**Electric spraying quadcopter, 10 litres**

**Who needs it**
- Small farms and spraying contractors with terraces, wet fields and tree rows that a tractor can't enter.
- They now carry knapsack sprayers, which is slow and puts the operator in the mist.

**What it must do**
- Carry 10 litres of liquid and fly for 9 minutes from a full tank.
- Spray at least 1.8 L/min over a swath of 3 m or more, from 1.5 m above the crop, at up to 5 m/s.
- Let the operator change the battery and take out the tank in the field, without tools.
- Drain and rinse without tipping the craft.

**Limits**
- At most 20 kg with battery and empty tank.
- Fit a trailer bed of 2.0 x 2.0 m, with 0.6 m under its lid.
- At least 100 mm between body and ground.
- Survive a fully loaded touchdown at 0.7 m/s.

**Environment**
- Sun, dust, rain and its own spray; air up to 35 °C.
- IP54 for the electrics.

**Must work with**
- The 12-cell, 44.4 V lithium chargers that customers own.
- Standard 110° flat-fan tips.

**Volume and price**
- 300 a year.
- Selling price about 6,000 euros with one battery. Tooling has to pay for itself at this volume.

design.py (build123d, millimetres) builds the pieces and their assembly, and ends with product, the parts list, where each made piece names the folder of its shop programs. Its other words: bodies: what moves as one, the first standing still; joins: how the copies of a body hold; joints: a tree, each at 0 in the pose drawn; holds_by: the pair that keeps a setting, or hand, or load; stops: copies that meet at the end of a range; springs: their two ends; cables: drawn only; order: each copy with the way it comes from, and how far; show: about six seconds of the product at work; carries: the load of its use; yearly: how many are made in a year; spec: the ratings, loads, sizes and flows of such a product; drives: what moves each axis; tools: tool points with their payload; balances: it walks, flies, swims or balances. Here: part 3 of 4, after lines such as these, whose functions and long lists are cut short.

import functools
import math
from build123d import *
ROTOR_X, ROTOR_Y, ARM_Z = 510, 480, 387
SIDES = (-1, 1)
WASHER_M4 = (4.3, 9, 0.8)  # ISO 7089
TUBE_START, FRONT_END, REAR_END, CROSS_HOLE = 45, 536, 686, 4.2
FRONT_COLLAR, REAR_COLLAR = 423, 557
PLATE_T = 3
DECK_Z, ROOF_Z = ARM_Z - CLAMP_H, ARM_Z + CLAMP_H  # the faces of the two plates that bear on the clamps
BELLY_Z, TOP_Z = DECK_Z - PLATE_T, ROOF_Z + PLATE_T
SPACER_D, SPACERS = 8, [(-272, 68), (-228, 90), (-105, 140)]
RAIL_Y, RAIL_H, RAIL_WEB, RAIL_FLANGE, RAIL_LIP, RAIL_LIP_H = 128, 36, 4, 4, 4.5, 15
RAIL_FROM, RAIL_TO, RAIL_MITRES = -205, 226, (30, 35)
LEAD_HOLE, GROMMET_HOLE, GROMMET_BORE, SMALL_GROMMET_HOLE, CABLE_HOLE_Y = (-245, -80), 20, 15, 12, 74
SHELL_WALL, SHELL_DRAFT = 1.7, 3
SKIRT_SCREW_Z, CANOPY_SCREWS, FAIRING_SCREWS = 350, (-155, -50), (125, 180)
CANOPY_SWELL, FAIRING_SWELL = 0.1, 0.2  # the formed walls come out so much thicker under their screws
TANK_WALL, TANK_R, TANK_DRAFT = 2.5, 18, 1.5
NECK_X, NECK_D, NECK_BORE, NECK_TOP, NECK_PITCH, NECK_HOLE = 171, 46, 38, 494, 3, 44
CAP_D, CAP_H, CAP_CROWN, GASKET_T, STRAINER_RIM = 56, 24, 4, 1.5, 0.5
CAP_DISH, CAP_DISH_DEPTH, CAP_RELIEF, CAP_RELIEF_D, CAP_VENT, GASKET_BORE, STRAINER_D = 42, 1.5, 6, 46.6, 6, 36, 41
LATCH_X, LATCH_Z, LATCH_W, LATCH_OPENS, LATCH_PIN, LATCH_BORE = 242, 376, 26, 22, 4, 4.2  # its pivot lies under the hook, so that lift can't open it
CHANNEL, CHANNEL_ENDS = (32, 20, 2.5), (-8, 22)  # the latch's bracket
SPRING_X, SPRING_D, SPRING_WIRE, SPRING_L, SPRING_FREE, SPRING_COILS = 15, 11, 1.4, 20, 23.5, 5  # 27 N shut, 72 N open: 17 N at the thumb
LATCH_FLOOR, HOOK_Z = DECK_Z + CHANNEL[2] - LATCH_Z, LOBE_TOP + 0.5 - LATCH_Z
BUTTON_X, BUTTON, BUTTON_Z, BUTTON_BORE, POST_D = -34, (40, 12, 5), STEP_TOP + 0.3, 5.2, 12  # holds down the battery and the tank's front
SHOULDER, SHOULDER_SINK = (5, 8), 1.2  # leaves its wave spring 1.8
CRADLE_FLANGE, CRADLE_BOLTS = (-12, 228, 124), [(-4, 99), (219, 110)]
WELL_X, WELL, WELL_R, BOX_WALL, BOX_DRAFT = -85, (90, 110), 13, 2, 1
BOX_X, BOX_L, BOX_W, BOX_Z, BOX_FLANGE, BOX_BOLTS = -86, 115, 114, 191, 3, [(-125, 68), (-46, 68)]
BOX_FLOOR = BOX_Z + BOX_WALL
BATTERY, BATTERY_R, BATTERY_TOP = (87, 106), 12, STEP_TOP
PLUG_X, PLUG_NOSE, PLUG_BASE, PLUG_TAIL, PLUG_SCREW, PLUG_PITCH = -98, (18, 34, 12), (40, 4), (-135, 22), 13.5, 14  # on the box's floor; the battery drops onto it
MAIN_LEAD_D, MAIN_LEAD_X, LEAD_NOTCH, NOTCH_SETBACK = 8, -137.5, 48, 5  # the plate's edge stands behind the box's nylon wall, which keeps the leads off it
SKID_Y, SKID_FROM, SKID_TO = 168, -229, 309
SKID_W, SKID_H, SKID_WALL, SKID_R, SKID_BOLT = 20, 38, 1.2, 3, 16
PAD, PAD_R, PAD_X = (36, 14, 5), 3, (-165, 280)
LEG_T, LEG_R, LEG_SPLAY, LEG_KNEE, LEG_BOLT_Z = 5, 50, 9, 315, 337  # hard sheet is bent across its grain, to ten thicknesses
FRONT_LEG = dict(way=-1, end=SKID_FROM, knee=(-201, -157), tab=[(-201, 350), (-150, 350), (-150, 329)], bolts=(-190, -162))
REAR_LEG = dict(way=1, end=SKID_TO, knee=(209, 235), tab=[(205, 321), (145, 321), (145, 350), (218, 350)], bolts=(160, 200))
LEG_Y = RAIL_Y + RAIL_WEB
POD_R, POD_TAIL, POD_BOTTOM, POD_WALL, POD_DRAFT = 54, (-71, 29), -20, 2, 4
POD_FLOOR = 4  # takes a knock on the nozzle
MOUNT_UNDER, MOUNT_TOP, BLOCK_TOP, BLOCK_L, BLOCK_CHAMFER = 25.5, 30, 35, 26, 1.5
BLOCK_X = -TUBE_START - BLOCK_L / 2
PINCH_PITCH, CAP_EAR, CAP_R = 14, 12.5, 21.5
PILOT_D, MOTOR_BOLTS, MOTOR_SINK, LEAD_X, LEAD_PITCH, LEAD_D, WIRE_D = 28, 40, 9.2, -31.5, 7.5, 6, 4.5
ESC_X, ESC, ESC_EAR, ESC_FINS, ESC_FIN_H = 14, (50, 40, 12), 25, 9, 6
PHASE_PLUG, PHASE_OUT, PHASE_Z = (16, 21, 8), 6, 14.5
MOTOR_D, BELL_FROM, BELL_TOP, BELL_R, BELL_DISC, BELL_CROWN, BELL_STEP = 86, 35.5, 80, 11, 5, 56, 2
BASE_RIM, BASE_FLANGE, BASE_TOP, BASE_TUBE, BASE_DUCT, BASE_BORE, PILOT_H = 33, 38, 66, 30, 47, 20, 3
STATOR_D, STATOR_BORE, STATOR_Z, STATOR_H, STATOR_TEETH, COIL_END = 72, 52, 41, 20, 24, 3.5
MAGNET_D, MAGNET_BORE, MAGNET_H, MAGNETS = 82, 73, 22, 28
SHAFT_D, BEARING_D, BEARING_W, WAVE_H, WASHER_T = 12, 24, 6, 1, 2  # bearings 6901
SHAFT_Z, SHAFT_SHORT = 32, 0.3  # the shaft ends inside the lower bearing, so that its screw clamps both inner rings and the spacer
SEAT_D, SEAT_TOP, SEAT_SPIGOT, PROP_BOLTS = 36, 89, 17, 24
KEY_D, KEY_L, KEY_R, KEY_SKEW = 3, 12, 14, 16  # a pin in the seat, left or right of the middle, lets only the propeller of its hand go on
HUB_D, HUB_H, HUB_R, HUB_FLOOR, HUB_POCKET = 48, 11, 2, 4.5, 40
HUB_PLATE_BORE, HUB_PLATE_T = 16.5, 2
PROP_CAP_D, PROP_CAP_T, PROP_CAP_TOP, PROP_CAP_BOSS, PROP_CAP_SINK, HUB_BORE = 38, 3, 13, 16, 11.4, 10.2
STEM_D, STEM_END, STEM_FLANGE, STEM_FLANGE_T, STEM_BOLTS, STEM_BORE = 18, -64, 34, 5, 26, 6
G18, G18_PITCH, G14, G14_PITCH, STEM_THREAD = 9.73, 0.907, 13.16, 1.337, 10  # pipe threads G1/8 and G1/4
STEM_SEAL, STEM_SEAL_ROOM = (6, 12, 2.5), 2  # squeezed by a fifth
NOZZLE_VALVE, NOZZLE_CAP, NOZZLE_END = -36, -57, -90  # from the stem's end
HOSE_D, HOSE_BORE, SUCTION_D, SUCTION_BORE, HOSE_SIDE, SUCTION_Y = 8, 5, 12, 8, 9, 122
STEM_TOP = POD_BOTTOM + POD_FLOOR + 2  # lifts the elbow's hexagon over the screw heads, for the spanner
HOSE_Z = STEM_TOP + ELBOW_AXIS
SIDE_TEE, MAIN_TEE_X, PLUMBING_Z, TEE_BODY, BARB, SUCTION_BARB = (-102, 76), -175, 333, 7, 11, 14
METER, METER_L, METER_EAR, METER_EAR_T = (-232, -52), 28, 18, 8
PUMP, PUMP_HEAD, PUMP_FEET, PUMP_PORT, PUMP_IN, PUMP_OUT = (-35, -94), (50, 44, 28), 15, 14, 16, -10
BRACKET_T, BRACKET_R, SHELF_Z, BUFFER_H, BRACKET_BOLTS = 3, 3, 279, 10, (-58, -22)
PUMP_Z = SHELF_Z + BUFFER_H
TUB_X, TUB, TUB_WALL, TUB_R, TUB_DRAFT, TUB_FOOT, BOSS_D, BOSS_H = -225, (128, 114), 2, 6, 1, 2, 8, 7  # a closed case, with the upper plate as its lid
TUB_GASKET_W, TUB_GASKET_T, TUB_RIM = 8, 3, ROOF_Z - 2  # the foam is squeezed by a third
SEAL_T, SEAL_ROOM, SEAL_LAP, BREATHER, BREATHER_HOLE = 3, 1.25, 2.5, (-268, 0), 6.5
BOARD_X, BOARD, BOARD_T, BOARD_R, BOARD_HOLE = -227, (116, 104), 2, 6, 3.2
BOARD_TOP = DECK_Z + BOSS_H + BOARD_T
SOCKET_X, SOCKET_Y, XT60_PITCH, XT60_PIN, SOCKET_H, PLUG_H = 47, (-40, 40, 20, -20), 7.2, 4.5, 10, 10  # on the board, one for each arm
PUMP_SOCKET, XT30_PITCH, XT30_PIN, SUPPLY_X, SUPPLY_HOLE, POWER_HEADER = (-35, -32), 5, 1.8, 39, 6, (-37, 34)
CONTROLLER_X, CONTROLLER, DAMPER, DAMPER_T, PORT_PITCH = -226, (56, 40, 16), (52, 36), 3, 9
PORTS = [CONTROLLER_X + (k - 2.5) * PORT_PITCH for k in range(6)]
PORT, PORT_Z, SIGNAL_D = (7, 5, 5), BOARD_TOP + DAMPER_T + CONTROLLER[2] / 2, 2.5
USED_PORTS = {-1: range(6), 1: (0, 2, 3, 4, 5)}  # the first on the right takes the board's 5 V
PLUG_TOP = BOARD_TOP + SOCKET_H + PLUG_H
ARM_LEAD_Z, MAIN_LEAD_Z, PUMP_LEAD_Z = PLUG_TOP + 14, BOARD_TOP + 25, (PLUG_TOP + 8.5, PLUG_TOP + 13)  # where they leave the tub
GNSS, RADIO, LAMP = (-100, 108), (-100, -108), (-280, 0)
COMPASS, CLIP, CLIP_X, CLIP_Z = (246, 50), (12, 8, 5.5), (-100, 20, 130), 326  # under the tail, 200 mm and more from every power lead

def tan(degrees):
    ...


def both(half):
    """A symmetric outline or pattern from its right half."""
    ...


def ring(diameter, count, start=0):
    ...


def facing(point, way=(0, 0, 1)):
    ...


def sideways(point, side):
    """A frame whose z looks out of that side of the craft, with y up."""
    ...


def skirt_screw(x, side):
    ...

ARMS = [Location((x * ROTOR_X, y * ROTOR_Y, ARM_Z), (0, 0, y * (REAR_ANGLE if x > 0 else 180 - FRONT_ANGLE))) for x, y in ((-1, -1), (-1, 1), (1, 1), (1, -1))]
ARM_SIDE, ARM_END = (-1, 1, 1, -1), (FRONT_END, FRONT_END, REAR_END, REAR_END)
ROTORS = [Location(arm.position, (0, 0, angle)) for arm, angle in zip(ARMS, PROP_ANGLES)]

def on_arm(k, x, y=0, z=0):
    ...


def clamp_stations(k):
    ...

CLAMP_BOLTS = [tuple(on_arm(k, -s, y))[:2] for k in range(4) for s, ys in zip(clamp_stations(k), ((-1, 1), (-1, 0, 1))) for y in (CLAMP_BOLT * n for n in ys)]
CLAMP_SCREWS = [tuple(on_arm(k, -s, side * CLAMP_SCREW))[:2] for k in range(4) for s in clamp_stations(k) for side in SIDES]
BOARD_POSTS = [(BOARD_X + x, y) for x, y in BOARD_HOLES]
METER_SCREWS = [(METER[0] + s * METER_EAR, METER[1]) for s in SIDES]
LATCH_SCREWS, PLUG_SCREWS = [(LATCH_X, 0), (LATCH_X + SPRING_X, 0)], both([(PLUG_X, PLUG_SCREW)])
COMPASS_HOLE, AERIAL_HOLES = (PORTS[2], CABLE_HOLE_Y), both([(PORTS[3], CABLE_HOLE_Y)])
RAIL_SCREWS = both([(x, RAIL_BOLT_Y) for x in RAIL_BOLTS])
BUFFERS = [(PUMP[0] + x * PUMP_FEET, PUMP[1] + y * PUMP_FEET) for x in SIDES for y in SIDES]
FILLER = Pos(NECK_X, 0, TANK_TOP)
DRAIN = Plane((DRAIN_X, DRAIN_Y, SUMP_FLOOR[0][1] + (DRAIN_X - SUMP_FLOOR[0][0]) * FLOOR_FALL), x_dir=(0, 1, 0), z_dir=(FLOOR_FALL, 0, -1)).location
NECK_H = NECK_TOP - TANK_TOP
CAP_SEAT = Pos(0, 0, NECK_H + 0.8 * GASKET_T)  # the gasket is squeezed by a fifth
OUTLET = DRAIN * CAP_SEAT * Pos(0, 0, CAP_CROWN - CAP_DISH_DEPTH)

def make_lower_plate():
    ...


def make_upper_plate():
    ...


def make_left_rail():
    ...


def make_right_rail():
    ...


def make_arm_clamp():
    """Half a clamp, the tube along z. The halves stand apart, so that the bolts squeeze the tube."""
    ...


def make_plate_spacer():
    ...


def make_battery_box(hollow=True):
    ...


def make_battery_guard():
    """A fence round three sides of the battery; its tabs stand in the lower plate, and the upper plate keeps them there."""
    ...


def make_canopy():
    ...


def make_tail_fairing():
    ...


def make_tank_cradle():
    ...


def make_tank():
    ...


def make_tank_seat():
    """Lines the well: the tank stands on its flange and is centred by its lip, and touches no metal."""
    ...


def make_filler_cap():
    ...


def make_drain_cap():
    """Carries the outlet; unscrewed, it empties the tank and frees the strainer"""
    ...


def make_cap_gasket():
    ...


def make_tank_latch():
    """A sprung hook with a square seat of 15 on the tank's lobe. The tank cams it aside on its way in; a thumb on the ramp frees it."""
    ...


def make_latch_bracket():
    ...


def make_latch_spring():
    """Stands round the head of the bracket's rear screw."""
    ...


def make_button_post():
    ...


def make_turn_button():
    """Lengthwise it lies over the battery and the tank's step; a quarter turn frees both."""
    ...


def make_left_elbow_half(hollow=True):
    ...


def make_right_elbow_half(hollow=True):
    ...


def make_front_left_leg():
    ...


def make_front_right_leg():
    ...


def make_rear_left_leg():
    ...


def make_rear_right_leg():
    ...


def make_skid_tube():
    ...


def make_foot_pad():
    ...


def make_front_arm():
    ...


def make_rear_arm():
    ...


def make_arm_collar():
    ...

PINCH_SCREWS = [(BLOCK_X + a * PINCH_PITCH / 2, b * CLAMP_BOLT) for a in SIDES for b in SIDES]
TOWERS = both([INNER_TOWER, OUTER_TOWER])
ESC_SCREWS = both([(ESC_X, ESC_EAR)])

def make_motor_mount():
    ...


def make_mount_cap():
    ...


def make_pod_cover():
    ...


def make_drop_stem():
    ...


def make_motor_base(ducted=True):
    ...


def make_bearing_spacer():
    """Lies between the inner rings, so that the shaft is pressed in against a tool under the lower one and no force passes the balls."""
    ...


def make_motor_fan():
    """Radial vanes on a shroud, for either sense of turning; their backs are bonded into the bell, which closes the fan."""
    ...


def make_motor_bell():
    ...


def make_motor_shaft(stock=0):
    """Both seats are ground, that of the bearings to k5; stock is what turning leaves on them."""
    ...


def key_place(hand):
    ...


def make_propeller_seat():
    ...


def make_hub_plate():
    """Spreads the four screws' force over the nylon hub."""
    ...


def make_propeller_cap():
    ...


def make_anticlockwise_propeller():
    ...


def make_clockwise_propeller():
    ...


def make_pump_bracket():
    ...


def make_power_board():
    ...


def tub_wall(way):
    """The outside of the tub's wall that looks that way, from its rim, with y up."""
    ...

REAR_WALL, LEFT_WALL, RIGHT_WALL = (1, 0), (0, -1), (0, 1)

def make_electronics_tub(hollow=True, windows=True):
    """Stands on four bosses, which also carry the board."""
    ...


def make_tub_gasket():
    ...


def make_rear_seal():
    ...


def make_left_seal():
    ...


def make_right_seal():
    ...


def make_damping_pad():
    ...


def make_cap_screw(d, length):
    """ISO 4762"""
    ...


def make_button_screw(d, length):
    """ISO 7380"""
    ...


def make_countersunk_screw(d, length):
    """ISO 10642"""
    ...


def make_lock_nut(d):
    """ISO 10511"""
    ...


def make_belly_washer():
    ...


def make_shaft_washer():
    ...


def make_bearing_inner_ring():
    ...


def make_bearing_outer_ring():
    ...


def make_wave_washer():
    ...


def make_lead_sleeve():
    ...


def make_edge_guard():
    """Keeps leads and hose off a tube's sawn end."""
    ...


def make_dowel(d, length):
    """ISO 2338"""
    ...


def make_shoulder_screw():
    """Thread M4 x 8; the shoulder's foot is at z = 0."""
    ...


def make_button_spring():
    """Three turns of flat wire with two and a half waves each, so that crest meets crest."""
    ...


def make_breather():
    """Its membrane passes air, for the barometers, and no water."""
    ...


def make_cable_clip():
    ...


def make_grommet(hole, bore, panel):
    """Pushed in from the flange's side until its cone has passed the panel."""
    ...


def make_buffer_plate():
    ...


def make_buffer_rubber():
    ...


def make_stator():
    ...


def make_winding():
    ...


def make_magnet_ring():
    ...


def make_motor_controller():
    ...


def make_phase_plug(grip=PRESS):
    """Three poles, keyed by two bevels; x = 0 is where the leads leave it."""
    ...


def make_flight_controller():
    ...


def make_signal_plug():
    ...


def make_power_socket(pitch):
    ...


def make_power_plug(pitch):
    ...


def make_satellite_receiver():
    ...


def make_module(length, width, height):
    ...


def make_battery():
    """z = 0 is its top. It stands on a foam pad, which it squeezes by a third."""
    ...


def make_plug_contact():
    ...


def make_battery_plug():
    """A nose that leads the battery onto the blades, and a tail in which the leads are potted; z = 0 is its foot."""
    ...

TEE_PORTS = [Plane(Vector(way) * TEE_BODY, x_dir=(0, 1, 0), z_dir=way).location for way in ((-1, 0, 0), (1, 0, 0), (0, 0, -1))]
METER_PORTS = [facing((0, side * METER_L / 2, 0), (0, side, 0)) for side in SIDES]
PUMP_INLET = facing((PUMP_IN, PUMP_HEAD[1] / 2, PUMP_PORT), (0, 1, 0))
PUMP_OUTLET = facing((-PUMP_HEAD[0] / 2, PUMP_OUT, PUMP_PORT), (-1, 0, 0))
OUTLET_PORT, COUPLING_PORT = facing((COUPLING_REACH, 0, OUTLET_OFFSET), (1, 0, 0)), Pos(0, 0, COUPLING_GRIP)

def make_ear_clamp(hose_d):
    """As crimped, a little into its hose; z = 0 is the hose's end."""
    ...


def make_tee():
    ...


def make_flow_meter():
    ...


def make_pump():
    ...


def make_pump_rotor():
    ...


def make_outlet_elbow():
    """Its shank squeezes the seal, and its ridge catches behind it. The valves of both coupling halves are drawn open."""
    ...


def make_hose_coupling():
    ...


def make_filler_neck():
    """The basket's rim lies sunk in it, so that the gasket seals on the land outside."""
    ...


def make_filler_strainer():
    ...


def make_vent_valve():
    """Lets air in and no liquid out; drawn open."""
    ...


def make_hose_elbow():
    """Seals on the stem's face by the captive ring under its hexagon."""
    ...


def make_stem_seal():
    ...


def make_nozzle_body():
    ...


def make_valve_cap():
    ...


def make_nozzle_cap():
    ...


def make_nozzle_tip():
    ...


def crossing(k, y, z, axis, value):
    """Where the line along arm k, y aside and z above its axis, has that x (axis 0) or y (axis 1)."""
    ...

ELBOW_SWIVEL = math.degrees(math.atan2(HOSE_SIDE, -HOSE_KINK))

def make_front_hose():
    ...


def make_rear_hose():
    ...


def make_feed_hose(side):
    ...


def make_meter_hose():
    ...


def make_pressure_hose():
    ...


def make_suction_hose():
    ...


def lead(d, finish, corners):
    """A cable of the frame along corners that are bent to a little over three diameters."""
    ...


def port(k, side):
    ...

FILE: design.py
def arm_leads(k):
    """Supply pair and signal pair lie on one side of the cross bolts and the hose on the other, so the loom is drawn in and out with its plugs on."""
    side, front, face = ARM_SIDE[k], k < 2, ESC_X - ESC[0] / 2
    x, mouth, high = BOARD_X + SOCKET_X, -ARM_END[k] - 3, ROOF_Z - 3.5
    leads = []
    for pole, z, z_end in ((1, 8.5, 16.5), (-1, 2.5, 11)):
        y = SOCKET_Y[k] + side * pole * XT60_PITCH / 2
        if front:
            turn = crossing(k, side * 7.5, z, 1, y)
            root = [(turn.X, y, ARM_LEAD_Z), on_arm(k, mouth + 3, side * 7.5, z)]
        else:
            lane = -139.2 - 2.5 * pole
            root = [(lane, y, ARM_LEAD_Z), (lane, side * (41 + pole), high), (lane, side * (73 + 4 * pole), high), on_arm(k, mouth - 6, side * 7.5, z)]
        pod = [on_arm(k, a, side * b, c) for a, b, c in ((-42, 7.5, z), (-22, 15, z_end), (face, 15, z_end))]
        leads.append(lead(WIRE_D, "red silicone" if side * pole < 0 else "black silicone", [(x, y, PLUG_TOP), (x, y, ARM_LEAD_Z), *root, *pod]))
    start, low = port(5 if front else 4, side), DECK_Z + 10
    if front:
        root = [(start[0], side * 71.5, PORT_Z), (-182, side * 63, PORT_Z), crossing(k, side * 9, -4, 1, side * 63)]
    else:
        root = [(start[0], side * 72, PORT_Z), (-186, side * 63, low), (-148, side * 63, low), (-110, side * 90, low), on_arm(k, mouth - 10, side * 9, -4)]
    leads.append(lead(SIGNAL_D, "white plastic", [start, *root, *(on_arm(k, a, side * b, c) for a, b, c in ((-42, 9, -4), (-24, 8, 8.9), (face, 8, 8.9)))]))
    for y, colour in zip((-LEAD_PITCH, 0, LEAD_PITCH), ("blue", "yellow", "orange")):
        leads.append(lead(WIRE_D, f"{colour} silicone", [on_arm(k, face - PHASE_OUT, y, PHASE_Z), on_arm(k, LEAD_X, y, PHASE_Z), on_arm(k, LEAD_X, y, STATOR_Z - COIL_END)]))
    return leads


def body_leads():
    (hx, hy), low, over, outside = LEAD_HOLE, BELLY_Z - 15, TOP_Z + 8, -TUB[1] / 2 - 10
    pump_face, pump_top = PUMP[0] - PUMP_HEAD[0] / 2, PUMP_Z + PUMP_HEAD[2] - 5

    def to_pump(x, y, lane):
        return [(x, y, low), (hx + 30, lane, low), (pump_face - 40, lane, low), (pump_face - 16, lane, pump_top), (pump_face, lane, pump_top)]

    leads = []
    for pole, colour, z, (dx, dy, lane) in zip(SIDES, ("red silicone", "black silicone"), PUMP_LEAD_Z, ((-4, -2.5, -92), (-1, -5.5, -96))):
        x, y = BOARD_X + SUPPLY_X, pole * PLUG_PITCH / 2
        leads.append(lead(MAIN_LEAD_D, colour, [(x, y, BOARD_TOP), (x, y, MAIN_LEAD_Z), (MAIN_LEAD_X, y, MAIN_LEAD_Z), (PLUG_TAIL[0], y, BOX_FLOOR + PLUG_TAIL[1])]))
        x, y = BOARD_X + PUMP_SOCKET[0], PUMP_SOCKET[1] + pole * XT30_PITCH / 2
        leads.append(lead(SIGNAL_D, colour, [(x, y, PLUG_TOP), (x, y, z), (x, outside, z), (hx + dx, hy + dy, z), *to_pump(hx + dx, hy + dy, lane)]))
    x, y = hx + 4.5, hy - 1.5
    leads.append(lead(SIGNAL_D, "white plastic", [port(2, -1), (PORTS[2], outside, PORT_Z), (x, y, PORT_Z), *to_pump(x, y, -85)]))
    x, y = PORTS[1], hy + 2.5
    leads.append(lead(SIGNAL_D, "grey plastic", [port(1, -1), (x, y, PORT_Z), (x, y, low + 2), (x, METER[1] - METER_L / 2, low + 2)]))
    x, y = PORTS[0], hy + 4
    leads.append(lead(SIGNAL_D, "grey plastic", [port(0, -1), (x, y, PORT_Z), (x, y, low + 2), (-266, -50, low + 2), (LAMP[0], -22, BELLY_Z - 4), (LAMP[0], -12, BELLY_Z - 4)]))
    for side, hole, (x, y), reach in zip(SIDES, AERIAL_HOLES, (RADIO, GNSS), (20, 25)):
        leads.append(lead(SIGNAL_D, "black plastic", [port(3, side), (*hole, PORT_Z), (*hole, over + 2), (x - 60, y, over), (x - reach, y, over)]))
    x, y = COMPASS[0], RAIL_Y - CLIP[2] / 2
    leads.append(lead(SIGNAL_D, "black plastic", [port(2, 1), (*COMPASS_HOLE, PORT_Z), (*COMPASS_HOLE, CLIP_Z), (RAIL_FROM + 20, y, CLIP_Z), (RAIL_TO - 15, y, CLIP_Z),
                                                  (x, COMPASS[1] + 25, BELLY_Z - 4), (x, COMPASS[1] + 10, BELLY_Z - 4)]))
    x, y = BOARD_X + POWER_HEADER[0], POWER_HEADER[1]
    leads.append(lead(SIGNAL_D, "red plastic", [(x, y, BOARD_TOP), (x, y, PORT_Z + 18), (PORTS[0], 48, PORT_Z + 18), (PORTS[0], 48, PORT_Z), port(0, 1)]))
    return leads


# ---------------------------------------------------------------- Places
FLIP = Rot(180, 0, 0)


def level(points, z):
    return [Pos(x, y, z) for x, y in points]


def hanging(points, z=BELLY_Z):
    """Under the lower plate, or under a rail's flange where there is one."""
    return [Pos(x, y, z - RAIL_FLANGE * (abs(y) > RAIL_Y)) * FLIP for x, y in points]


def over_rail(points, over=True):
    return [(x, y) for x, y in points if (abs(y) > RAIL_Y) == over]


def in_each(frames, *places):
    return [frame * place for frame in frames for place in places]


def beneath(points, z):
    return [place * FLIP for place in level(points, z)]


ACROSS = Plane((0, 0, 0), x_dir=(0, 1, 0), z_dir=(1, 0, 0)).location
BELLY_SEATS = hanging(both(BOX_BOLTS), BELLY_Z - BOX_FLANGE) + hanging(both(CRADLE_BOLTS), BELLY_Z - SHELL_WALL)
SIDE_TEES, MAIN_TEE = level(both([SIDE_TEE]), ARM_Z + HOSE_Z), Pos(MAIN_TEE_X, 0, PLUMBING_Z) * ACROSS
HOSE_ENDS = in_each(SIDE_TEES + [MAIN_TEE], *TEE_PORTS) + in_each([Pos(*METER, PLUMBING_Z)], *METER_PORTS) + [Pos(*PUMP, PUMP_Z) * PUMP_OUTLET]
SUCTION_ENDS = [OUTLET * OUTLET_PORT * COUPLING_PORT, Pos(*PUMP, PUMP_Z) * PUMP_INLET]
SKID_ENDS = [(side, leg) for side in SIDES for leg in (FRONT_LEG, REAR_LEG)]
LEG_BOLTS = [sideways((x, side * RAIL_Y, LEG_BOLT_Z), side) for side, leg in SKID_ENDS for x in leg["bolts"]]
SKID_BOLTS = [sideways((leg["end"] - leg["way"] * SKID_BOLT, side * SKID_Y, PAD[2] + SKID_H / 2), side) for side, leg in SKID_ENDS]
BRACKET_SCREWS = [sideways((x, -RAIL_Y, LEG_BOLT_Z), -1) for x in BRACKET_BOLTS]
CLAMPS = [arm * Pos(-s, 0, 0) for k, arm in enumerate(ARMS) for s in clamp_stations(k)]
SOCKETS = [Pos(BOARD_X + SOCKET_X, y, BOARD_TOP) for y in SOCKET_Y]
PUMP_SOCKET_AT = Pos(BOARD_X + PUMP_SOCKET[0], PUMP_SOCKET[1], BOARD_TOP)
BEARINGS = Pos(0, 0, SHAFT_Z), Pos(0, 0, BASE_TOP - BEARING_W)
NOZZLES = in_each(ARMS, Pos(0, 0, STEM_END))
NECKS, HANDS = (FILLER, DRAIN), (1, -1, 1, -1)
LATCH_PIVOT, SPRING_FOOT = Pos(LATCH_X, 0, LATCH_Z), (LATCH_X + SPRING_X, 0, LATCH_Z + LATCH_FLOOR)

if __name__ == "__main__":
    m3, m3_long, nut = make_button_screw(3, 6), make_button_screw(3, 8), make_lock_nut(4)
    m4_short, m4, m4_long = (make_button_screw(4, length) for length in (10, 12, 14))

    def copies(piece, places):
        return [place * piece for place in places]

    assembly = Compound(children=[
        Pos(0, 0, BELLY_Z) * make_lower_plate(),  # Lower plate-1
        Pos(0, 0, ROOF_Z) * make_upper_plate(),  # Upper plate-1
        Pos(0, -RAIL_Y, BELLY_Z) * make_left_rail(),  # Left rail-1
        Pos(0, RAIL_Y, BELLY_Z) * make_right_rail(),  # Right rail-1
        *copies(m4_long, level(RAIL_SCREWS, DECK_Z)),  # Rail screw
        *copies(nut, hanging(RAIL_SCREWS)),  # Rail nut
        *copies(make_arm_clamp(), in_each(CLAMPS, FLIP * ACROSS, ACROSS)),  # Arm clamp
        *copies(m4_short, hanging(over_rail(CLAMP_SCREWS, False)) + level(CLAMP_SCREWS, TOP_Z)),  # Clamp screw
        *copies(m4_long, hanging(over_rail(CLAMP_SCREWS))),  # Long clamp screw
        *copies(make_cap_screw(4, 65), level(over_rail(CLAMP_BOLTS, False), ROOF_Z)),  # Clamp bolt
        *copies(make_cap_screw(4, 70), level(over_rail(CLAMP_BOLTS), ROOF_Z)),  # Long clamp bolt
        *copies(nut, hanging(CLAMP_BOLTS)),  # Clamp nut
        *copies(make_plate_spacer(), level(both(SPACERS), DECK_Z)),  # Plate spacer
        *copies(m4_long, hanging(both(SPACERS)) + level(both(SPACERS), TOP_Z)),  # Spacer screw
        Pos(BOX_X, 0, BELLY_Z) * make_battery_box(),  # Battery box-1
        Pos(0, 0, DECK_Z) * make_battery_guard(),  # Battery guard-1
        Pos(0, 0, 0) * make_tank_cradle(),  # Tank cradle-1
        *copies(m4_long, level(both(BOX_BOLTS) + both(CRADLE_BOLTS), DECK_Z)),  # Belly screw
        *copies(make_belly_washer(), BELLY_SEATS),  # Belly washer
        *copies(nut, in_each(BELLY_SEATS, Pos(0, 0, WASHER_M4[2]))),  # Belly nut
        Pos(0, 0, 0) * make_canopy(),  # Canopy-1
        *copies(m3, [skirt_screw(x, side) * Pos(0, 0, CANOPY_SWELL) for side in SIDES for x in CANOPY_SCREWS]),  # Canopy screw
        Pos(0, 0, 0) * make_tail_fairing(),  # Tail fairing-1
        *copies(m3, [skirt_screw(x, side) * Pos(0, 0, FAIRING_SWELL) for side in SIDES for x in FAIRING_SCREWS]),  # Fairing screw
        Pos(0, 0, 0) * make_tank(),  # Tank-1
        Pos(0, 0, DECK_Z) * make_tank_seat(),  # Tank seat-1
        *copies(make_filler_neck(), NECKS),  # Filler neck
        FILLER * Pos(0, 0, NECK_H - STRAINER_RIM) * make_filler_strainer(),  # Filler strainer-1
        DRAIN * Pos(0, 0, NECK_H - STRAINER_RIM) * make_filler_strainer(),  # Outlet strainer-1
        *copies(make_cap_gasket(), in_each(NECKS, Pos(0, 0, NECK_H))),  # Cap gasket
        FILLER * CAP_SEAT * make_filler_cap(),  # Filler cap-1
        DRAIN * CAP_SEAT * make_drain_cap(),  # Drain cap-1
        FILLER * CAP_SEAT * make_vent_valve(),  # Vent valve-1
        LATCH_PIVOT * make_tank_latch(),  # Tank latch-1
        Pos(LATCH_X, 0, DECK_Z) * make_latch_bracket(),  # Latch bracket-1
        facing((LATCH_X, -CHANNEL[0] / 2, LATCH_Z), (0, 1, 0)) * make_dowel(LATCH_PIN, CHANNEL[0]),  # Latch pin-1
        Pos(*SPRING_FOOT) * make_latch_spring(),  # Latch spring-1
        *copies(m4, level(LATCH_SCREWS, DECK_Z + CHANNEL[2])),  # Latch screw
        *copies(nut, hanging(LATCH_SCREWS)),  # Latch nut
        Pos(BUTTON_X, 0, DECK_Z) * make_button_post(),  # Button post-1
        Pos(BUTTON_X, 0, BELLY_Z) * FLIP * make_button_screw(5, 12),  # Post screw-1
        Pos(BUTTON_X, 0, BUTTON_Z) * make_turn_button(),  # Turn button-1
        Pos(BUTTON_X, 0, BUTTON_Z + BUTTON[2]) * make_button_spring(),  # Button spring-1
        Pos(BUTTON_X, 0, BUTTON_Z - SHOULDER_SINK) * make_shoulder_screw(),  # Button screw-1
        sideways((0, -LEG_Y, LEG_KNEE), -1) * make_front_left_leg(),  # Front left leg-1
        sideways((0, -LEG_Y, LEG_KNEE), -1) * make_rear_left_leg(),  # Rear left leg-1
        sideways((0, LEG_Y, LEG_KNEE), 1) * make_front_right_leg(),  # Front right leg-1
        sideways((0, LEG_Y, LEG_KNEE), 1) * make_rear_right_leg(),  # Rear right leg-1
        *copies(make_button_screw(5, 16), in_each(LEG_BOLTS, FLIP)),  # Leg bolt
        *copies(make_lock_nut(5), in_each(LEG_BOLTS, Pos(0, 0, RAIL_WEB + LEG_T))),  # Leg nut
        *copies(make_left_elbow_half(), [sideways((leg["end"], side * SKID_Y, PAD[2]), -leg["way"]) for side, leg in SKID_ENDS]),  # Left elbow half
        *copies(make_right_elbow_half(), [sideways((leg["end"], side * SKID_Y, PAD[2]), leg["way"]) for side, leg in SKID_ENDS]),  # Right elbow half
        *copies(make_skid_tube(), [Pos(SKID_FROM, side * SKID_Y, PAD[2] + SKID_H / 2) for side in SIDES]),  # Skid tube
        *copies(make_button_screw(4, 25), in_each(SKID_BOLTS, Pos(0, 0, SKID_W / 2))),  # Skid bolt
        *copies(nut, in_each(SKID_BOLTS, FLIP * Pos(0, 0, SKID_W / 2))),  # Skid nut
        *copies(make_foot_pad(), [Pos(x, side * SKID_Y, 0) for side in SIDES for x in PAD_X]),  # Foot pad
        *copies(make_front_arm(), in_each(ARMS[:2], Rot(0, 0, 180) * Pos(TUBE_START, 0, 0))),  # Front arm
        *copies(make_rear_arm(), in_each(ARMS[2:], Rot(0, 0, 180) * Pos(TUBE_START, 0, 0))),  # Rear arm
        *copies(make_edge_guard(), [arm * facing((-s, 0, 0), (way, 0, 0)) for arm, end in zip(ARMS, ARM_END) for s, way in ((TUBE_START, 1), (end, -1))]),  # Edge guard
        *copies(make_arm_collar(), [arm * facing((-s, 0, 0), (-1, 0, 0)) for arm, s in zip(ARMS, (FRONT_COLLAR, FRONT_COLLAR, REAR_COLLAR, REAR_COLLAR))]),  # Arm collar
        *copies(make_motor_mount(), ARMS),  # Motor mount
        *copies(make_mount_cap(), in_each(ARMS, Pos(BLOCK_X, 0, 0))),  # Mount cap
        *copies(make_cap_screw(4, 25), in_each(ARMS, *beneath(PINCH_SCREWS, -CAP_EAR))),  # Pinch screw
        *copies(make_cap_screw(4, 55), in_each(ARMS, *beneath([(BLOCK_X, 0)], -CAP_R))),  # Cross bolt
        *copies(make_motor_controller(), in_each(ARMS, Pos(ESC_X, 0, MOUNT_UNDER))),  # Motor controller
        *copies(m3, in_each(ARMS, *beneath(ESC_SCREWS, MOUNT_UNDER - 2))),  # Controller screw
        *copies(make_phase_plug(), in_each(ARMS, Pos(ESC_X - ESC[0] / 2 - PHASE_OUT, 0, PHASE_Z))),  # Phase plug
        *copies(make_pod_cover(), ARMS),  # Pod cover

        *copies(m3, in_each(ARMS, *beneath(TOWERS, MOUNT_UNDER - POD_WALL))),  # Cover screw
        *copies(make_motor_base(), ARMS),  # Motor base
        *copies(make_countersunk_screw(4, 12), in_each(ARMS, *beneath(ring(MOTOR_BOLTS, 4, 45), MOUNT_UNDER))),  # Motor screw
        *copies(make_lead_sleeve(), in_each(ARMS, *level([(LEAD_X, n * LEAD_PITCH) for n in (-1, 0, 1)], MOUNT_TOP - 1))),  # Lead sleeve
        *copies(make_stator(), in_each(ARMS, Pos(0, 0, STATOR_Z))),  # Stator
        *copies(make_winding(), in_each(ARMS, Pos(0, 0, STATOR_Z))),  # Winding
        *copies(make_bearing_outer_ring(), in_each(ARMS, *BEARINGS)),  # Bearing outer ring
        *copies(make_bearing_inner_ring(), in_each(ROTORS, *BEARINGS)),  # Bearing inner ring
        *copies(make_wave_washer(), in_each(ARMS, Pos(0, 0, BASE_TOP - BEARING_W - WAVE_H))),  # Wave washer
        *copies(make_bearing_spacer(), in_each(ROTORS, Pos(0, 0, SHAFT_Z + BEARING_W))),  # Bearing spacer
        *copies(make_motor_bell(), ROTORS),  # Motor bell
        *copies(make_motor_fan(), ROTORS),  # Motor fan
        *copies(make_magnet_ring(), in_each(ROTORS, Pos(0, 0, STATOR_Z + (STATOR_H - MAGNET_H) / 2))),  # Magnet ring
        *copies(make_motor_shaft(), ROTORS),  # Motor shaft
        *copies(make_shaft_washer(), in_each(ROTORS, Pos(0, 0, SHAFT_Z - WASHER_T))),  # Shaft washer
        *copies(make_button_screw(5, 12), in_each(ROTORS, Pos(0, 0, SHAFT_Z - WASHER_T) * FLIP)),  # Shaft screw
        *copies(make_propeller_seat(), ROTORS),  # Propeller seat
        *copies(make_dowel(KEY_D, KEY_L), [rotor * Pos(*key_place(hand), BELL_TOP) for rotor, hand in zip(ROTORS, HANDS)]),  # Key pin
        *copies(make_anticlockwise_propeller(), in_each(ROTORS[::2], Pos(0, 0, SEAT_TOP))),  # Anticlockwise propeller
        *copies(make_clockwise_propeller(), in_each(ROTORS[1::2], Pos(0, 0, SEAT_TOP))),  # Clockwise propeller
        *copies(make_hub_plate(), in_each(ROTORS, Pos(0, 0, SEAT_TOP + HUB_FLOOR))),  # Hub plate
        *copies(make_cap_screw(3, 20), in_each(ROTORS, *level(ring(PROP_BOLTS, 4, 45), SEAT_TOP + HUB_FLOOR + HUB_PLATE_T))),  # Propeller screw
        *copies(make_propeller_cap(), in_each(ROTORS, Pos(0, 0, SEAT_TOP + PROP_CAP_TOP))),  # Propeller cap
        *copies(make_countersunk_screw(5, 20), in_each(ROTORS, Pos(0, 0, SEAT_TOP + PROP_CAP_TOP - 0.1))),  # Cap screw
        *copies(make_drop_stem(), ARMS),  # Drop stem
        *copies(m3_long, in_each(ARMS, *level(ring(STEM_BOLTS, 3), POD_BOTTOM + POD_FLOOR))),  # Stem screw
        *copies(make_hose_elbow(), [arm * Pos(0, 0, STEM_TOP) * Rot(0, 0, 180 + side * ELBOW_SWIVEL) for arm, side in zip(ARMS, ARM_SIDE)]),  # Hose elbow
        *copies(make_stem_seal(), in_each(NOZZLES, Pos(0, 0, -STEM_THREAD - STEM_SEAL_ROOM))),  # Stem seal
        *copies(make_nozzle_body(), NOZZLES),  # Nozzle body
        *copies(make_valve_cap(), in_each(NOZZLES, facing((0, 0, NOZZLE_VALVE), (-1, 0, 0)))),  # Anti-drip valve
        *copies(make_nozzle_cap(), [Pos(place.position) * Pos(0, 0, NOZZLE_CAP) for place in NOZZLES]),  # Nozzle cap
        *copies(make_nozzle_tip(), in_each(NOZZLES, Pos(0, 0, NOZZLE_CAP))),  # Nozzle tip
        *copies(make_front_hose(), [ARMS[k] * Pos(0, 0, HOSE_Z) * Rot(90 - 90 * ARM_SIDE[k], 0, 0) for k in (0, 1)]),  # Front hose
        *copies(make_rear_hose(), [ARMS[k] * Pos(0, 0, HOSE_Z) * Rot(90 - 90 * ARM_SIDE[k], 0, 0) for k in (2, 3)]),  # Rear hose
        *copies(make_tee(), SIDE_TEES + [MAIN_TEE]),  # Tee
        Pos(0, 0, 0) * make_feed_hose(-1),  # Left feed hose-1
        Pos(0, 0, 0) * make_feed_hose(1),  # Right feed hose-1
        *copies(make_grommet(SMALL_GROMMET_HOLE, HOSE_D, PLATE_T), level(both([SIDE_TEE]) + [COMPASS_HOLE], DECK_Z) + level(AERIAL_HOLES, TOP_Z)),  # Hose grommet
        Pos(0, 0, 0) * make_meter_hose(),  # Meter hose-1
        Pos(*METER, PLUMBING_Z) * make_flow_meter(),  # Flow meter-1
        *copies(make_button_screw(3, 10), level(METER_SCREWS, DECK_Z)),  # Meter screw
        Pos(0, 0, 0) * make_pressure_hose(),  # Pressure hose-1
        Pos(*PUMP, PUMP_Z) * make_pump(),  # Pump-1
        Pos(*PUMP, PUMP_Z + PUMP_HEAD[2]) * make_pump_rotor(),  # Pump rotor-1
        *copies(make_buffer_plate(), in_each(level(BUFFERS, SHELF_Z), Pos(0, 0, 0), Pos(0, 0, BUFFER_H) * FLIP)),  # Buffer plate
        *copies(make_buffer_rubber(), level(BUFFERS, SHELF_Z + 1)),  # Buffer rubber
        *copies(nut, beneath(BUFFERS, SHELF_Z - BRACKET_T)),  # Buffer nut
        Pos(0, 0, 0) * make_pump_bracket(),  # Pump bracket-1
        *copies(m4_long, in_each(BRACKET_SCREWS, Pos(0, 0, RAIL_WEB + BRACKET_T))),  # Bracket screw
        *copies(nut, in_each(BRACKET_SCREWS, FLIP)),  # Bracket nut
        Pos(0, 0, 0) * make_suction_hose(),  # Suction hose-1
        OUTLET * make_grommet(GROMMET_HOLE, GROMMET_BORE, TANK_WALL),  # Outlet seal-1
        OUTLET * make_outlet_elbow(),  # Outlet elbow-1
        OUTLET * OUTLET_PORT * make_hose_coupling(),  # Hose coupling-1
        *copies(make_ear_clamp(HOSE_D), HOSE_ENDS),  # Hose clamp
        *copies(make_ear_clamp(SUCTION_D), SUCTION_ENDS),  # Suction clamp
        Pos(*LEAD_HOLE, DECK_Z) * make_grommet(GROMMET_HOLE, GROMMET_BORE, PLATE_T),  # Lead grommet-1
        Pos(0, 0, 0) * make_electronics_tub(),  # Electronics tub-1
        Pos(TUB_X, 0, ROOF_Z - TUB_GASKET_T) * make_tub_gasket(),  # Tub gasket-1
        tub_wall(REAR_WALL).location * make_rear_seal(),  # Rear seal-1
        tub_wall(LEFT_WALL).location * make_left_seal(),  # Left seal-1
        tub_wall(RIGHT_WALL).location * make_right_seal(),  # Right seal-1
        Pos(*BREATHER, TOP_Z) * make_breather(),  # Breather-1
        *copies(make_cap_screw(3, 20), level(BOARD_POSTS, BOARD_TOP)),  # Board screw
        *copies(make_lock_nut(3), hanging(BOARD_POSTS)),  # Board nut
        Pos(BOARD_X, 0, BOARD_TOP - BOARD_T) * make_power_board(),  # Power board-1
        *copies(make_power_socket(XT60_PITCH), SOCKETS),  # Arm socket
        *copies(make_power_plug(XT60_PITCH), in_each(SOCKETS, Pos(0, 0, SOCKET_H))),  # Arm plug
        PUMP_SOCKET_AT * make_power_socket(XT30_PITCH),  # Pump socket-1
        PUMP_SOCKET_AT * Pos(0, 0, SOCKET_H) * make_power_plug(XT30_PITCH),  # Pump plug-1
        *copies(make_damping_pad(), [Pos(CONTROLLER_X, 0, BOARD_TOP), Pos(WELL_X + DAMPER[1] / 2 + 2, 0, BOX_FLOOR) * Rot(0, 0, 90)]),  # Damping pad
        Pos(CONTROLLER_X, 0, BOARD_TOP + DAMPER_T) * make_flight_controller(),  # Flight controller-1
        *copies(make_signal_plug(), [sideways((PORTS[k], side * CONTROLLER[1] / 2, PORT_Z), side) for side in SIDES for k in USED_PORTS[side]]),  # Signal plug
        Pos(*GNSS, TOP_Z) * make_satellite_receiver(),  # Satellite receiver-1
        Pos(*RADIO, TOP_Z) * make_module(40, 28, 13),  # Radio receiver-1
        Pos(*LAMP, BELLY_Z) * FLIP * make_module(20, 24, 8),  # Status lamp-1
        Pos(*COMPASS, BELLY_Z) * FLIP * make_module(20, 20, 8),  # Compass-1
        *copies(make_cable_clip(), [sideways((x, RAIL_Y, CLIP_Z), -1) for x in CLIP_X]),  # Cable clip
        Pos(WELL_X, 0, BATTERY_TOP) * make_battery(),  # Battery-1
        Pos(PLUG_X, 0, BOX_FLOOR) * make_battery_plug(),  # Battery plug-1
        *copies(make_plug_contact(), level(both([(PLUG_X, PLUG_PITCH / 2)]), BOX_FLOOR)),  # Plug contact
        *copies(m3_long, beneath(PLUG_SCREWS, BOX_Z)),  # Plug screw
    ])


# ---------------------------------------------------------------- Product
def names(piece, *numbers):
    return [f"{piece}-{n}" for n in numbers]


def run(piece, count, k=0):
    """The k-th set of count copies."""
    return names(piece, *range(k * count + 1, (k + 1) * count + 1))


def put(pieces, way=None, travel=30):
    return {"put": pieces} | ({"from": [round(v, 4) for v in Vector(way).normalized()], "travel": travel} if way else {})


def fitted(pieces):
    return {"put": pieces, "in_place": "threaded"}


def thread(male, d, pitch, a, b):
    return {"male": male, "d": d, "pitch": pitch, "from": list(a), "to": list(b)}


def made(material, finish, **more):
    return {"material": material, "finish": finish, **more}


def unit(name, material, finish, grams, **more):
    return {"bought": name, "material": material, "finish": finish, "grams": grams, **more}


ABOVE, BELOW = (0, 0, 1), (0, 0, -1)
RED, POD_RED, BLACK, ANODISED, ARM_COLOUR = "#c40c1e plastic", "#8f1214 plastic", "#141214 plastic", "#141214 anodised aluminium", "#2a1c28 anodised aluminium"
ALU, STRONG, SHEET, PROFILE, NYLON = "aluminium 6061-T6", "aluminium 7075-T6", "aluminium 5052-H32", "aluminium 6063-T6", "PA6-GF30"
ROTOR_NAMES = ("front left rotor", "front right rotor", "rear right rotor", "rear left rotor")
TUBES = ("Front arm-1", "Front arm-2", "Rear arm-1", "Rear arm-2")
ARM_HOSES = ("Front hose-1", "Front hose-2", "Rear hose-1", "Rear hose-2")
PROPS = ("Anticlockwise propeller-1", "Clockwise propeller-1", "Anticlockwise propeller-2", "Clockwise propeller-2")
LEGS = ("Front left leg-1", "Rear left leg-1", "Front right leg-1", "Rear right leg-1")
PUMP_UNIT = "brushless motor 44.4 V 60 W with diaphragm pump head, 3.5 L/min, 4 bar, and sealed controller"
STATOR_UNIT = "wound stator 72 x 20, bore 52, 24 slots, 100 KV, 44.4 V 2000 W peak, class H, varnished"
BEARING = {"bought": "BEARING 6901", "ordered_as": "6901-2RS C3"}  # the lower one is pressed on both rings, which would take up a normal clearance
PLUG_UNIT = "blind-mate blade plug with seal and potted 16 mm2 leads, 200 A, 300 A peak"
BUFFER_UNIT = "rubber buffer mount 10 x 10 M4, two studs 10 mm"

MADE = {
    "Lower plate": made(STRONG, ANODISED), "Upper plate": made(STRONG, ANODISED), "Left rail": made(ALU, ANODISED), "Right rail": made(ALU, ANODISED),
    "Arm clamp": made(ALU, ANODISED), "Plate spacer": made(ALU, ANODISED), "Battery box": made(NYLON, BLACK), "Tank cradle": made("ASA", BLACK),
    "Canopy": made("ASA", RED), "Tail fairing": made("ASA", "#1e141e plastic"),
    "Tank": made("HDPE", "#eee6e8 plastic"),  # a sunlight-stabilised moulding grade
    **dict.fromkeys(("Filler cap", "Drain cap"), made("acetal (POM)", BLACK, threads=[thread(False, NECK_D, NECK_PITCH, (0, 0, CAP_CROWN - CAP_H), (0, 0, -CAP_RELIEF))])),
    "Cap gasket": made("rubber FKM", "black rubber"), "Tank seat": made("rubber EPDM", "black rubber"), "Tank latch": made("PA6", "#dcd8d8 plastic"),
    "Latch bracket": made(PROFILE, ANODISED), "Latch spring": made("stainless steel 304", "stainless steel"), "Button post": made(ALU, ANODISED), "Turn button": made(STRONG, ANODISED),
    **{leg[:-2]: made(STRONG, "#b0a8b0 aluminium") for leg in LEGS},
    "Left elbow half": made(NYLON, BLACK), "Right elbow half": made(NYLON, BLACK), "Skid tube": made(PROFILE, ANODISED), "Foot pad": made("rubber EPDM", "black rubber"),
    "Front arm": made(STRONG, ARM_COLOUR), "Rear arm": made(STRONG, ARM_COLOUR), "Arm collar": made("rubber EPDM", "black rubber"),
    "Motor mount": made(ALU, ANODISED), "Mount cap": made(PROFILE, ANODISED), "Pod cover": made("ASA", POD_RED),
    "Motor base": made(ALU, ANODISED), "Motor bell": made(ALU, ANODISED), "Motor shaft": made("stainless steel 303", "stainless steel"),
    "Bearing spacer": made(ALU, "aluminium"), "Motor fan": made(NYLON, BLACK), "Propeller seat": made(ALU, "aluminium"), "Propeller cap": made(ALU, "aluminium"), "Hub plate": made(STRONG, "aluminium"),
    "Anticlockwise propeller": made(NYLON, "#3a2636 plastic"), "Clockwise propeller": made(NYLON, "#3a2636 plastic"),
    "Drop stem": made(ALU, ANODISED), "Pump bracket": made(SHEET, "#55555a paint"), "Power board": made("FR4", "black plastic"), "Damping pad": made("foam", "grey foam"),
    "Electronics tub": made("PC-ABS V0", BLACK), "Battery guard": made("ASA", BLACK),
    **dict.fromkeys(("Tub gasket", "Rear seal", "Left seal", "Right seal"), made("foam", "black foam"))}  # closed-cell EPDM, self-adhesive
# Canopy, fairing, cover and stem screws come with a dry nylon patch: liquid threadlocker cracks the ASA that they clamp
STANDARD = {
    "ISO7380 M3x6": ("Canopy screw", "Fairing screw", "Controller screw", "Cover screw"),
    "ISO7380 M3x8": ("Stem screw", "Plug screw"), "ISO7380 M3x10": ("Meter screw",), "ISO7089 M4": ("Belly washer",),
    "ISO7380 M4x10": ("Clamp screw",), "ISO7380 M4x12": ("Latch screw",), "ISO7380 M4x14": ("Rail screw", "Long clamp screw", "Spacer screw", "Belly screw", "Bracket screw"),
    "ISO7380 M4x25": ("Skid bolt",), "ISO2338 3x12": ("Key pin",), "ISO2338 4x32": ("Latch pin",),
    "ISO7380 M5x12": ("Shaft screw", "Post screw"), "ISO7380 M5x16": ("Leg bolt",), "ISO4762 M3x20": ("Propeller screw", "Board screw"), "ISO4762 M4x25": ("Pinch screw",),
    "ISO4762 M4x55": ("Cross bolt",), "ISO4762 M4x65": ("Clamp bolt",), "ISO4762 M4x70": ("Long clamp bolt",), "ISO10642 M4x12": ("Motor screw",), "ISO10642 M5x20": ("Cap screw",),
    "ISO10511 M3": ("Board nut",), "ISO10511 M4": ("Rail nut", "Clamp nut", "Belly nut", "Skid nut", "Buffer nut", "Bracket nut", "Latch nut"), "ISO10511 M5": ("Leg nut",)}
SCREW_COLOURS = {"Canopy screw": "#c40c1e paint", **dict.fromkeys(("Fairing screw", "Pinch screw", "Cross bolt", "Clamp screw", "Rail screw", "Spacer screw"), "blackened steel")}
UNITS = {
    "Bearing outer ring": BEARING, "Bearing inner ring": BEARING,
    "Wave washer": unit("wave spring washer for bearing 6901, 23.6 x 20.2 x 0.3, free height 2, 30 N", "spring steel", "bright steel", 0.3, flexible=True),
    "Button spring": unit("crest-to-crest wave spring 8 x 5 x 0.25, stainless, free height 2.8, 30 N at 1.8", "stainless steel", "stainless steel", 0.1, flexible=True),
    "Button screw": unit("stainless shoulder screw, shoulder 5 x 8, thread M4 x 8", "stainless steel", "blackened steel", 3.4, threads=[thread(True, 4, 0.7, (0, 0, -2), (0, 0, -8))]),
    "Shaft washer": unit("washer DIN 440 for M5, 5.5 x 18 x 2, stainless", "stainless steel", "stainless steel", 3.6),
    "Edge guard": unit("ribbed edge bush for tube 35 x 1.2", "TPE", "black rubber", 0.8),
    "Lead sleeve": unit("silicone chafe sleeve 6.2 x 4.6 x 6", "silicone", "black rubber", 0.2, flexible=True),
    "Stator": unit(STATOR_UNIT, "electrical steel", "grey steel", 155), "Winding": unit(STATOR_UNIT, "copper", "copper", 125),
    "Magnet ring": unit("rotor ring 82 x 73 x 22 with 28 neodymium magnets N42SH, for stator 72 x 20", "steel", "nickel", 165),
    "Motor controller": unit("brushless motor controller 12S 80 A, sensorless, potted, IP67, finned, with phase socket and thermal derating", "aluminium", "dark grey paint", 80),
    "Phase plug": unit("three-pole keyed motor plug, 60 A, splash-proof", "PA6", "yellow plastic", 5),
    "Hose elbow": unit("compact swivel elbow G1/8 with a 14 mm hexagon, push-in for 8 mm tube, 10 bar", "PBT", "black plastic", 14, threads=[thread(True, G18, G18_PITCH, (0, 0, 0), (0, 0, -6))]),
    "Nozzle body": unit("spray nozzle body G1/4 with a side port for an anti-drip valve, 10 bar", "acetal (POM)", BLACK, 26, threads=[
        thread(False, G14, G14_PITCH, (0, 0, 0), (0, 0, -STEM_THREAD - STEM_SEAL_ROOM)), thread(True, 19, 1.5, (0, 0, NOZZLE_CAP - 12), (0, 0, NOZZLE_CAP)),
        thread(True, 23, 1.5, (-30, 0, NOZZLE_VALVE), (-14, 0, NOZZLE_VALVE))]),
    "Anti-drip valve": unit("anti-drip diaphragm valve cap, opens at 0.5 bar", "acetal (POM)", BLACK, 12, threads=[thread(False, 23, 1.5, (0, 0, 14), (0, 0, 30))]),
    "Stem seal": unit("flat sealing washer 12 x 6 x 2.5 for G1/4, FKM", "rubber FKM", "black rubber", 0.4),
    "Nozzle cap": unit("winged nozzle cap for flat fan tips", "PP", "#0f8a5a plastic", 8, threads=[thread(False, 19, 1.5, (0, 0, 0), (0, 0, -12))]),
    "Nozzle tip": unit("flat fan spray tip 110-015, 0.5 L/min at 2 bar", "acetal (POM)", "#0f8a5a plastic", 2),
    **{name: unit("polyurethane hose 8 x 5, 10 bar", "TPU", "black rubber", grams, flexible=True, tube=HOSE_D)
       for name, grams in (("Front hose", 21), ("Rear hose", 26), ("Left feed hose", 6), ("Right feed hose", 6), ("Meter hose", 3), ("Pressure hose", 8))},
    "Suction hose": unit("polyurethane hose 12 x 8, 8 bar", "TPU", "black rubber", 26, tube=SUCTION_D),
    "Tee": unit("barbed tee for 5 mm hose, 10 bar", "acetal (POM)", "white plastic", 3),
    "Flow meter": unit("turbine flow meter 0.3 to 6 L/min, 5 V pulse output", "acetal (POM)", "black plastic", 45,
                       threads=[thread(False, 3, 0.5, (x * METER_EAR, 0, BELLY_Z - PLUMBING_Z), (x * METER_EAR, 0, BELLY_Z - PLUMBING_Z - METER_EAR_T)) for x in SIDES]),
    "Pump": unit(PUMP_UNIT, "PA6-GF30", "black plastic", 260, threads=[thread(False, 4, 0.7, (x - PUMP[0], y - PUMP[1], 0), (x - PUMP[0], y - PUMP[1], 10.5)) for x, y in BUFFERS]),
    "Pump rotor": unit(PUMP_UNIT, "steel", "blackened steel", 70),
    "Buffer plate": unit(BUFFER_UNIT, "zinc steel", "zinc steel", 1.5, threads=[thread(True, 4, 0.7, (0, 0, 0), (0, 0, -10))]),
    "Buffer rubber": unit(BUFFER_UNIT, "rubber", "black rubber", 0.7, flexible=True),
    "Outlet elbow": unit("swivelling tank elbow for a 15 mm seal, with a self-sealing quick-coupling socket, bore 6, FKM", "PP", "black plastic", 16),
    "Hose coupling": unit("self-sealing quick-coupling insert, bore 6, with a barb for 8 mm hose, FKM", "PP", "black plastic", 6),
    "Vent valve": unit("snap-in duckbill vent valve for a 6 mm hole, FKM", "rubber FKM", "black rubber", 0.3),
    "Hose clamp": unit("one-ear hose clamp 7 to 8.7, band 5 x 0.5, stainless", "stainless steel", "stainless steel", 0.7),
    "Suction clamp": unit("one-ear hose clamp 10.8 to 13.3, band 5 x 0.5, stainless", "stainless steel", "blackened steel", 1),
    "Filler neck": unit("spin-weld tank neck, thread 46 x 3, HDPE", "HDPE", "#eee6e8 plastic", 13, threads=[thread(True, NECK_D, NECK_PITCH, (0, 0, NECK_H), (0, 0, 3))]),
    "Filler strainer": unit("filler basket strainer 38 x 55, 30 mesh", "stainless steel", "stainless steel", 12),
    "Outlet strainer": unit("suction basket strainer 38 x 55, 50 mesh", "stainless steel", "stainless steel", 12),
    "Outlet seal": unit("top-hat tank seal for a 20 mm hole, bore 15, 2.5 mm wall", "rubber FKM", "black rubber", 2.2, flexible=True),
    "Lead grommet": unit("push-in cable grommet for a 20 mm hole, bore 15, 3 mm panel", "rubber", "black rubber", 2, flexible=True),
    "Hose grommet": unit("push-in cable grommet for a 12 mm hole, bore 8, 3 mm panel", "rubber", "black rubber", 1, flexible=True),
    "Breather": unit("snap-in membrane vent for a 6.5 mm hole, 3 mm panel, IP67", "TPE", "black rubber", 0.4),
    "Cable clip": unit("self-adhesive cable clip 12 x 8 for 2.5 mm cable", "PA6", "black plastic", 0.4),
    "Arm socket": unit("XT60 socket for boards, 60 A", "PA6", "yellow plastic", 3.5), "Arm plug": unit("XT60 cable plug, 60 A", "PA6", "yellow plastic", 3.5),
    "Pump socket": unit("XT30 socket for boards, 30 A", "PA6", "yellow plastic", 1), "Pump plug": unit("XT30 cable plug, 30 A", "PA6", "yellow plastic", 1),
    "Flight controller": unit("agricultural flight controller 5 V 3 W, three inertial units, two barometers, geofence", "aluminium", "black paint", 85),
    "Signal plug": unit("keyed signal plug, 1.25 mm pitch, latching", "PA6", "white plastic", 0.3),
    "Satellite receiver": unit("satellite receiver, 5 V 0.5 W, IP67", "ABS", "black plastic", 40),
    "Compass": unit("three-axis compass module, 5 V 0.1 W, potted, IP67", "ABS", "black plastic", 6),
    "Radio receiver": unit("radio control and telemetry receiver 2.4 GHz, 5 V 1 W", "ABS", "black plastic", 18),
    "Status lamp": unit("status lamp module, three-colour LED, 5 V 0.5 W", "PC", "clear", 8),
    "Battery": unit("lithium-ion battery 12S4P of 21700 cells, 44.4 V 16 Ah, 180 A, 250 A for 10 s, with protection board, pre-charge switch, fuse, thermistor, blade socket and capped 13-pole balance socket", "PC", "#1e161e plastic", 4000),
    "Plug contact": unit(PLUG_UNIT, "copper", "copper", 12),
    "Battery plug": unit(PLUG_UNIT, "PA6", "black plastic", 21, threads=[thread(False, 3, 0.5, (0, side * PLUG_SCREW, 0), (0, side * PLUG_SCREW, 8)) for side in SIDES])}


def arm_steps(k):
    """The motor, the spray head and the arm, each built aside."""
    n, inward = k + 1, on_arm(k, -1) - on_arm(k, 0)
    one = lambda *pieces: [f"{piece}-{n}" for piece in pieces]
    bearing = lambda i: names("Bearing outer ring", 2 * k + i) + names("Bearing inner ring", 2 * k + i)
    return [
        {"group": f"bell {n}", "steps": [put(one("Motor bell")), put(one("Motor fan"), BELOW, 45), put(one("Magnet ring"), BELOW, 40), put(one("Propeller seat"), ABOVE), put(one("Key pin"), ABOVE),
                                         put(one("Motor shaft"), BELOW, 70)]},
        {"group": f"motor {n}", "steps": [
            put(one("Motor base")), put(run("Lead sleeve", 3, k), BELOW), put(bearing(1), BELOW), put(one("Bearing spacer"), ABOVE, 35), put(one("Wave washer"), ABOVE), put(bearing(2), ABOVE),
            put(one("Stator", "Winding"), ABOVE, 35), put([f"@bell {n}"], ABOVE, 50), put(one("Shaft washer"), BELOW), put(one("Shaft screw"), BELOW)]},
        {"group": f"spray head {n}", "steps": [
            put(one("Pod cover")), put(one("Drop stem"), BELOW), put(run("Stem screw", 3, k), ABOVE, 55), put(one("Hose elbow"), ABOVE, 55),
            put(one("Stem seal"), BELOW), put(one("Nozzle body"), BELOW), put(one("Anti-drip valve"), inward), put(one("Nozzle tip"), BELOW), put(one("Nozzle cap"), BELOW, 40)]},
        {"group": f"arm {n}", "steps": [
            put(one("Motor mount")), put([f"@motor {n}"], ABOVE), put(run("Motor screw", 4, k), BELOW, 40), put(one("Motor controller"), BELOW), put(run("Controller screw", 2, k), BELOW, 35),
            put(one("Phase plug"), inward, 12), put([TUBES[k]], BELOW), put(names("Edge guard", 2 * k + 1), -inward, 10), put(one("Mount cap"), BELOW), put(one("Cross bolt"), BELOW, 60), put(run("Pinch screw", 4, k), BELOW, 45), put(one("Arm collar"), inward, 140),
            put(names("Edge guard", 2 * k + 2), inward, 10)]}]


def root_steps(k):
    """The arm goes into its saddles, which are fast to the plate, and is bolted before it is let go."""
    return [put([f"@arm {k + 1}"], ABOVE, 80), put(names("Arm clamp", 4 * k + 2, 4 * k + 4), ABOVE), put(run("Clamp bolt", 4, k) + names("Long clamp bolt", k + 1), ABOVE, 75),
            put(run("Clamp nut", 5, k), BELOW, 45 if k < 2 else 15)]


def saddle_steps(k):
    return [put(names("Arm clamp", 4 * k + 1, 4 * k + 3), ABOVE), put(run("Clamp screw", 3, k) + names("Long clamp screw", k + 1), BELOW, 45)]


def pod_steps(k):
    """The hose goes into its elbow before the cover is screwed up."""
    return [put([f"@spray head {k + 1}"], BELOW, 60), fitted([ARM_HOSES[k]]), put(run("Cover screw", 4, k), BELOW, 55)]


def gear_steps(i):
    """One skid with its two legs."""
    out, inner = (0, SIDES[i], 0), (0, -SIDES[i], 0)
    feet = [{"group": f"leg {n + 1}", "steps": [put([LEGS[n]]), put(names("Left elbow half", n + 1), (0, -way, 0)), put(names("Right elbow half", n + 1), (0, way, 0))]}
            for n, way in zip((2 * i, 2 * i + 1), SIDES)]
    return feet + [
        {"group": f"skid {i + 1}", "steps": [
            put(names("Skid tube", i + 1)), put([f"@leg {2 * i + 1}"], (-1, 0, 0), 45), put([f"@leg {2 * i + 2}"], (1, 0, 0), 45),
            put(run("Skid bolt", 2, i), out), put(run("Skid nut", 2, i), inner), put(run("Foot pad", 2, i), BELOW)]},
        {"put": [f"@skid {i + 1}"], "path": [[0, 2 * SIDES[i], 0], [0, 0, -60]]}, put(run("Leg bolt", 4, i), inner), put(run("Leg nut", 4, i), out)]


def skirt_steps(piece):
    return [put(run(piece, 2, i), (0, side, tan(SHELL_DRAFT))) for i, side in enumerate(SIDES)]


OUTLET_WAY = Plane(OUTLET).z_dir
ORDER = [
    put(["Lower plate-1"]), put(["Left rail-1", "Right rail-1"], BELOW), put(run("Rail screw", 6), ABOVE), put(run("Rail nut", 6), BELOW, 45),
    *[step for k in range(4) for step in saddle_steps(k)],

    put(run("Hose grommet", 3) + ["Lead grommet-1", "Tank seat-1"], ABOVE),
    put(run("Plate spacer", 6) + ["Button post-1"], ABOVE), put(run("Spacer screw", 6) + ["Post screw-1"], BELOW, 50),
    put(["Latch bracket-1"], ABOVE), put(run("Latch screw", 2), ABOVE), put(run("Latch nut", 2), BELOW), put(["Latch spring-1"], ABOVE),
    *gear_steps(0), *gear_steps(1),
    {"group": "box", "steps": [put(["Battery box-1"]), put(["Damping pad-2"], ABOVE, 180)]},
    put(["@box"], BELOW), put(["Tank cradle-1"], BELOW, 40), put(run("Belly screw", 8), ABOVE), put(run("Belly washer", 8), BELOW, 20), put(run("Belly nut", 8), BELOW, 20),
    put(run("Cable clip", 3), BELOW, 40),
    put(["Flow meter-1", "Status lamp-1", "Compass-1"], BELOW), put(run("Meter screw", 2), ABOVE),
    # The battery plug's leads are led through the tub's window and soldered to the board on the bench; nothing is soldered on the craft
    {"group": "board", "steps": [put(["Power board-1"]), put(run("Arm socket", 4) + ["Pump socket-1", "Damping pad-1"], ABOVE), put(["Flight controller-1"], ABOVE),
                                 put(names("Signal plug", *range(1, 7)), (0, -1, 0)), put(names("Signal plug", *range(7, 12)), (0, 1, 0))]},
    {"group": "tub", "steps": [put(["Electronics tub-1"]), put(["@board"], ABOVE, 60)]},
    put(["@tub"], ABOVE, 60), put(run("Board screw", 4), ABOVE, 65), put(run("Board nut", 4), BELOW),
    {"put": ["Battery plug-1"] + run("Plug contact", 2), "path": [[0, 0, 10], [15, 0, 0], [0, 0, 200]]}, put(run("Plug screw", 2), BELOW),
    *[step for k in range(4) for step in arm_steps(k) + root_steps(k)],
    put(run("Arm plug", 4) + ["Pump plug-1"], ABOVE, 40), put(["Rear seal-1"], (1, 0, 0), 10), put(["Left seal-1"], (0, -1, 0), 4), put(["Right seal-1"], (0, 1, 0), 4),
    *pod_steps(0), *pod_steps(1), put(run("Tee", 2), (1, 0, 0), 14), *pod_steps(2), *pod_steps(3),
    fitted(["Left feed hose-1"]), put(["Tee-3"], (0, 1, 0), 14), fitted(["Right feed hose-1"]), fitted(["Meter hose-1"]),
    fitted(names("Hose clamp", *range(1, 10), 11)),  # each waits on its hose, and is slid up and crimped
    put(["Battery guard-1"], ABOVE, 60),
    {"group": "top", "steps": [put(["Upper plate-1"]), put(["Tub gasket-1"], BELOW), put(names("Hose grommet", 4, 5) + ["Breather-1", "Satellite receiver-1", "Radio receiver-1"], ABOVE)]},
    put(["@top"], ABOVE), put(names("Clamp screw", *range(13, 29)) + run("Spacer screw", 6, 1), ABOVE),
    {"group": "pump", "steps": [put(["Pump-1", "Pump rotor-1"]), *[put(run("Buffer plate", 2, k) + names("Buffer rubber", k + 1), BELOW) for k in range(4)],
                                put(["Pump bracket-1"], BELOW, 90), put(run("Buffer nut", 4), BELOW)]},
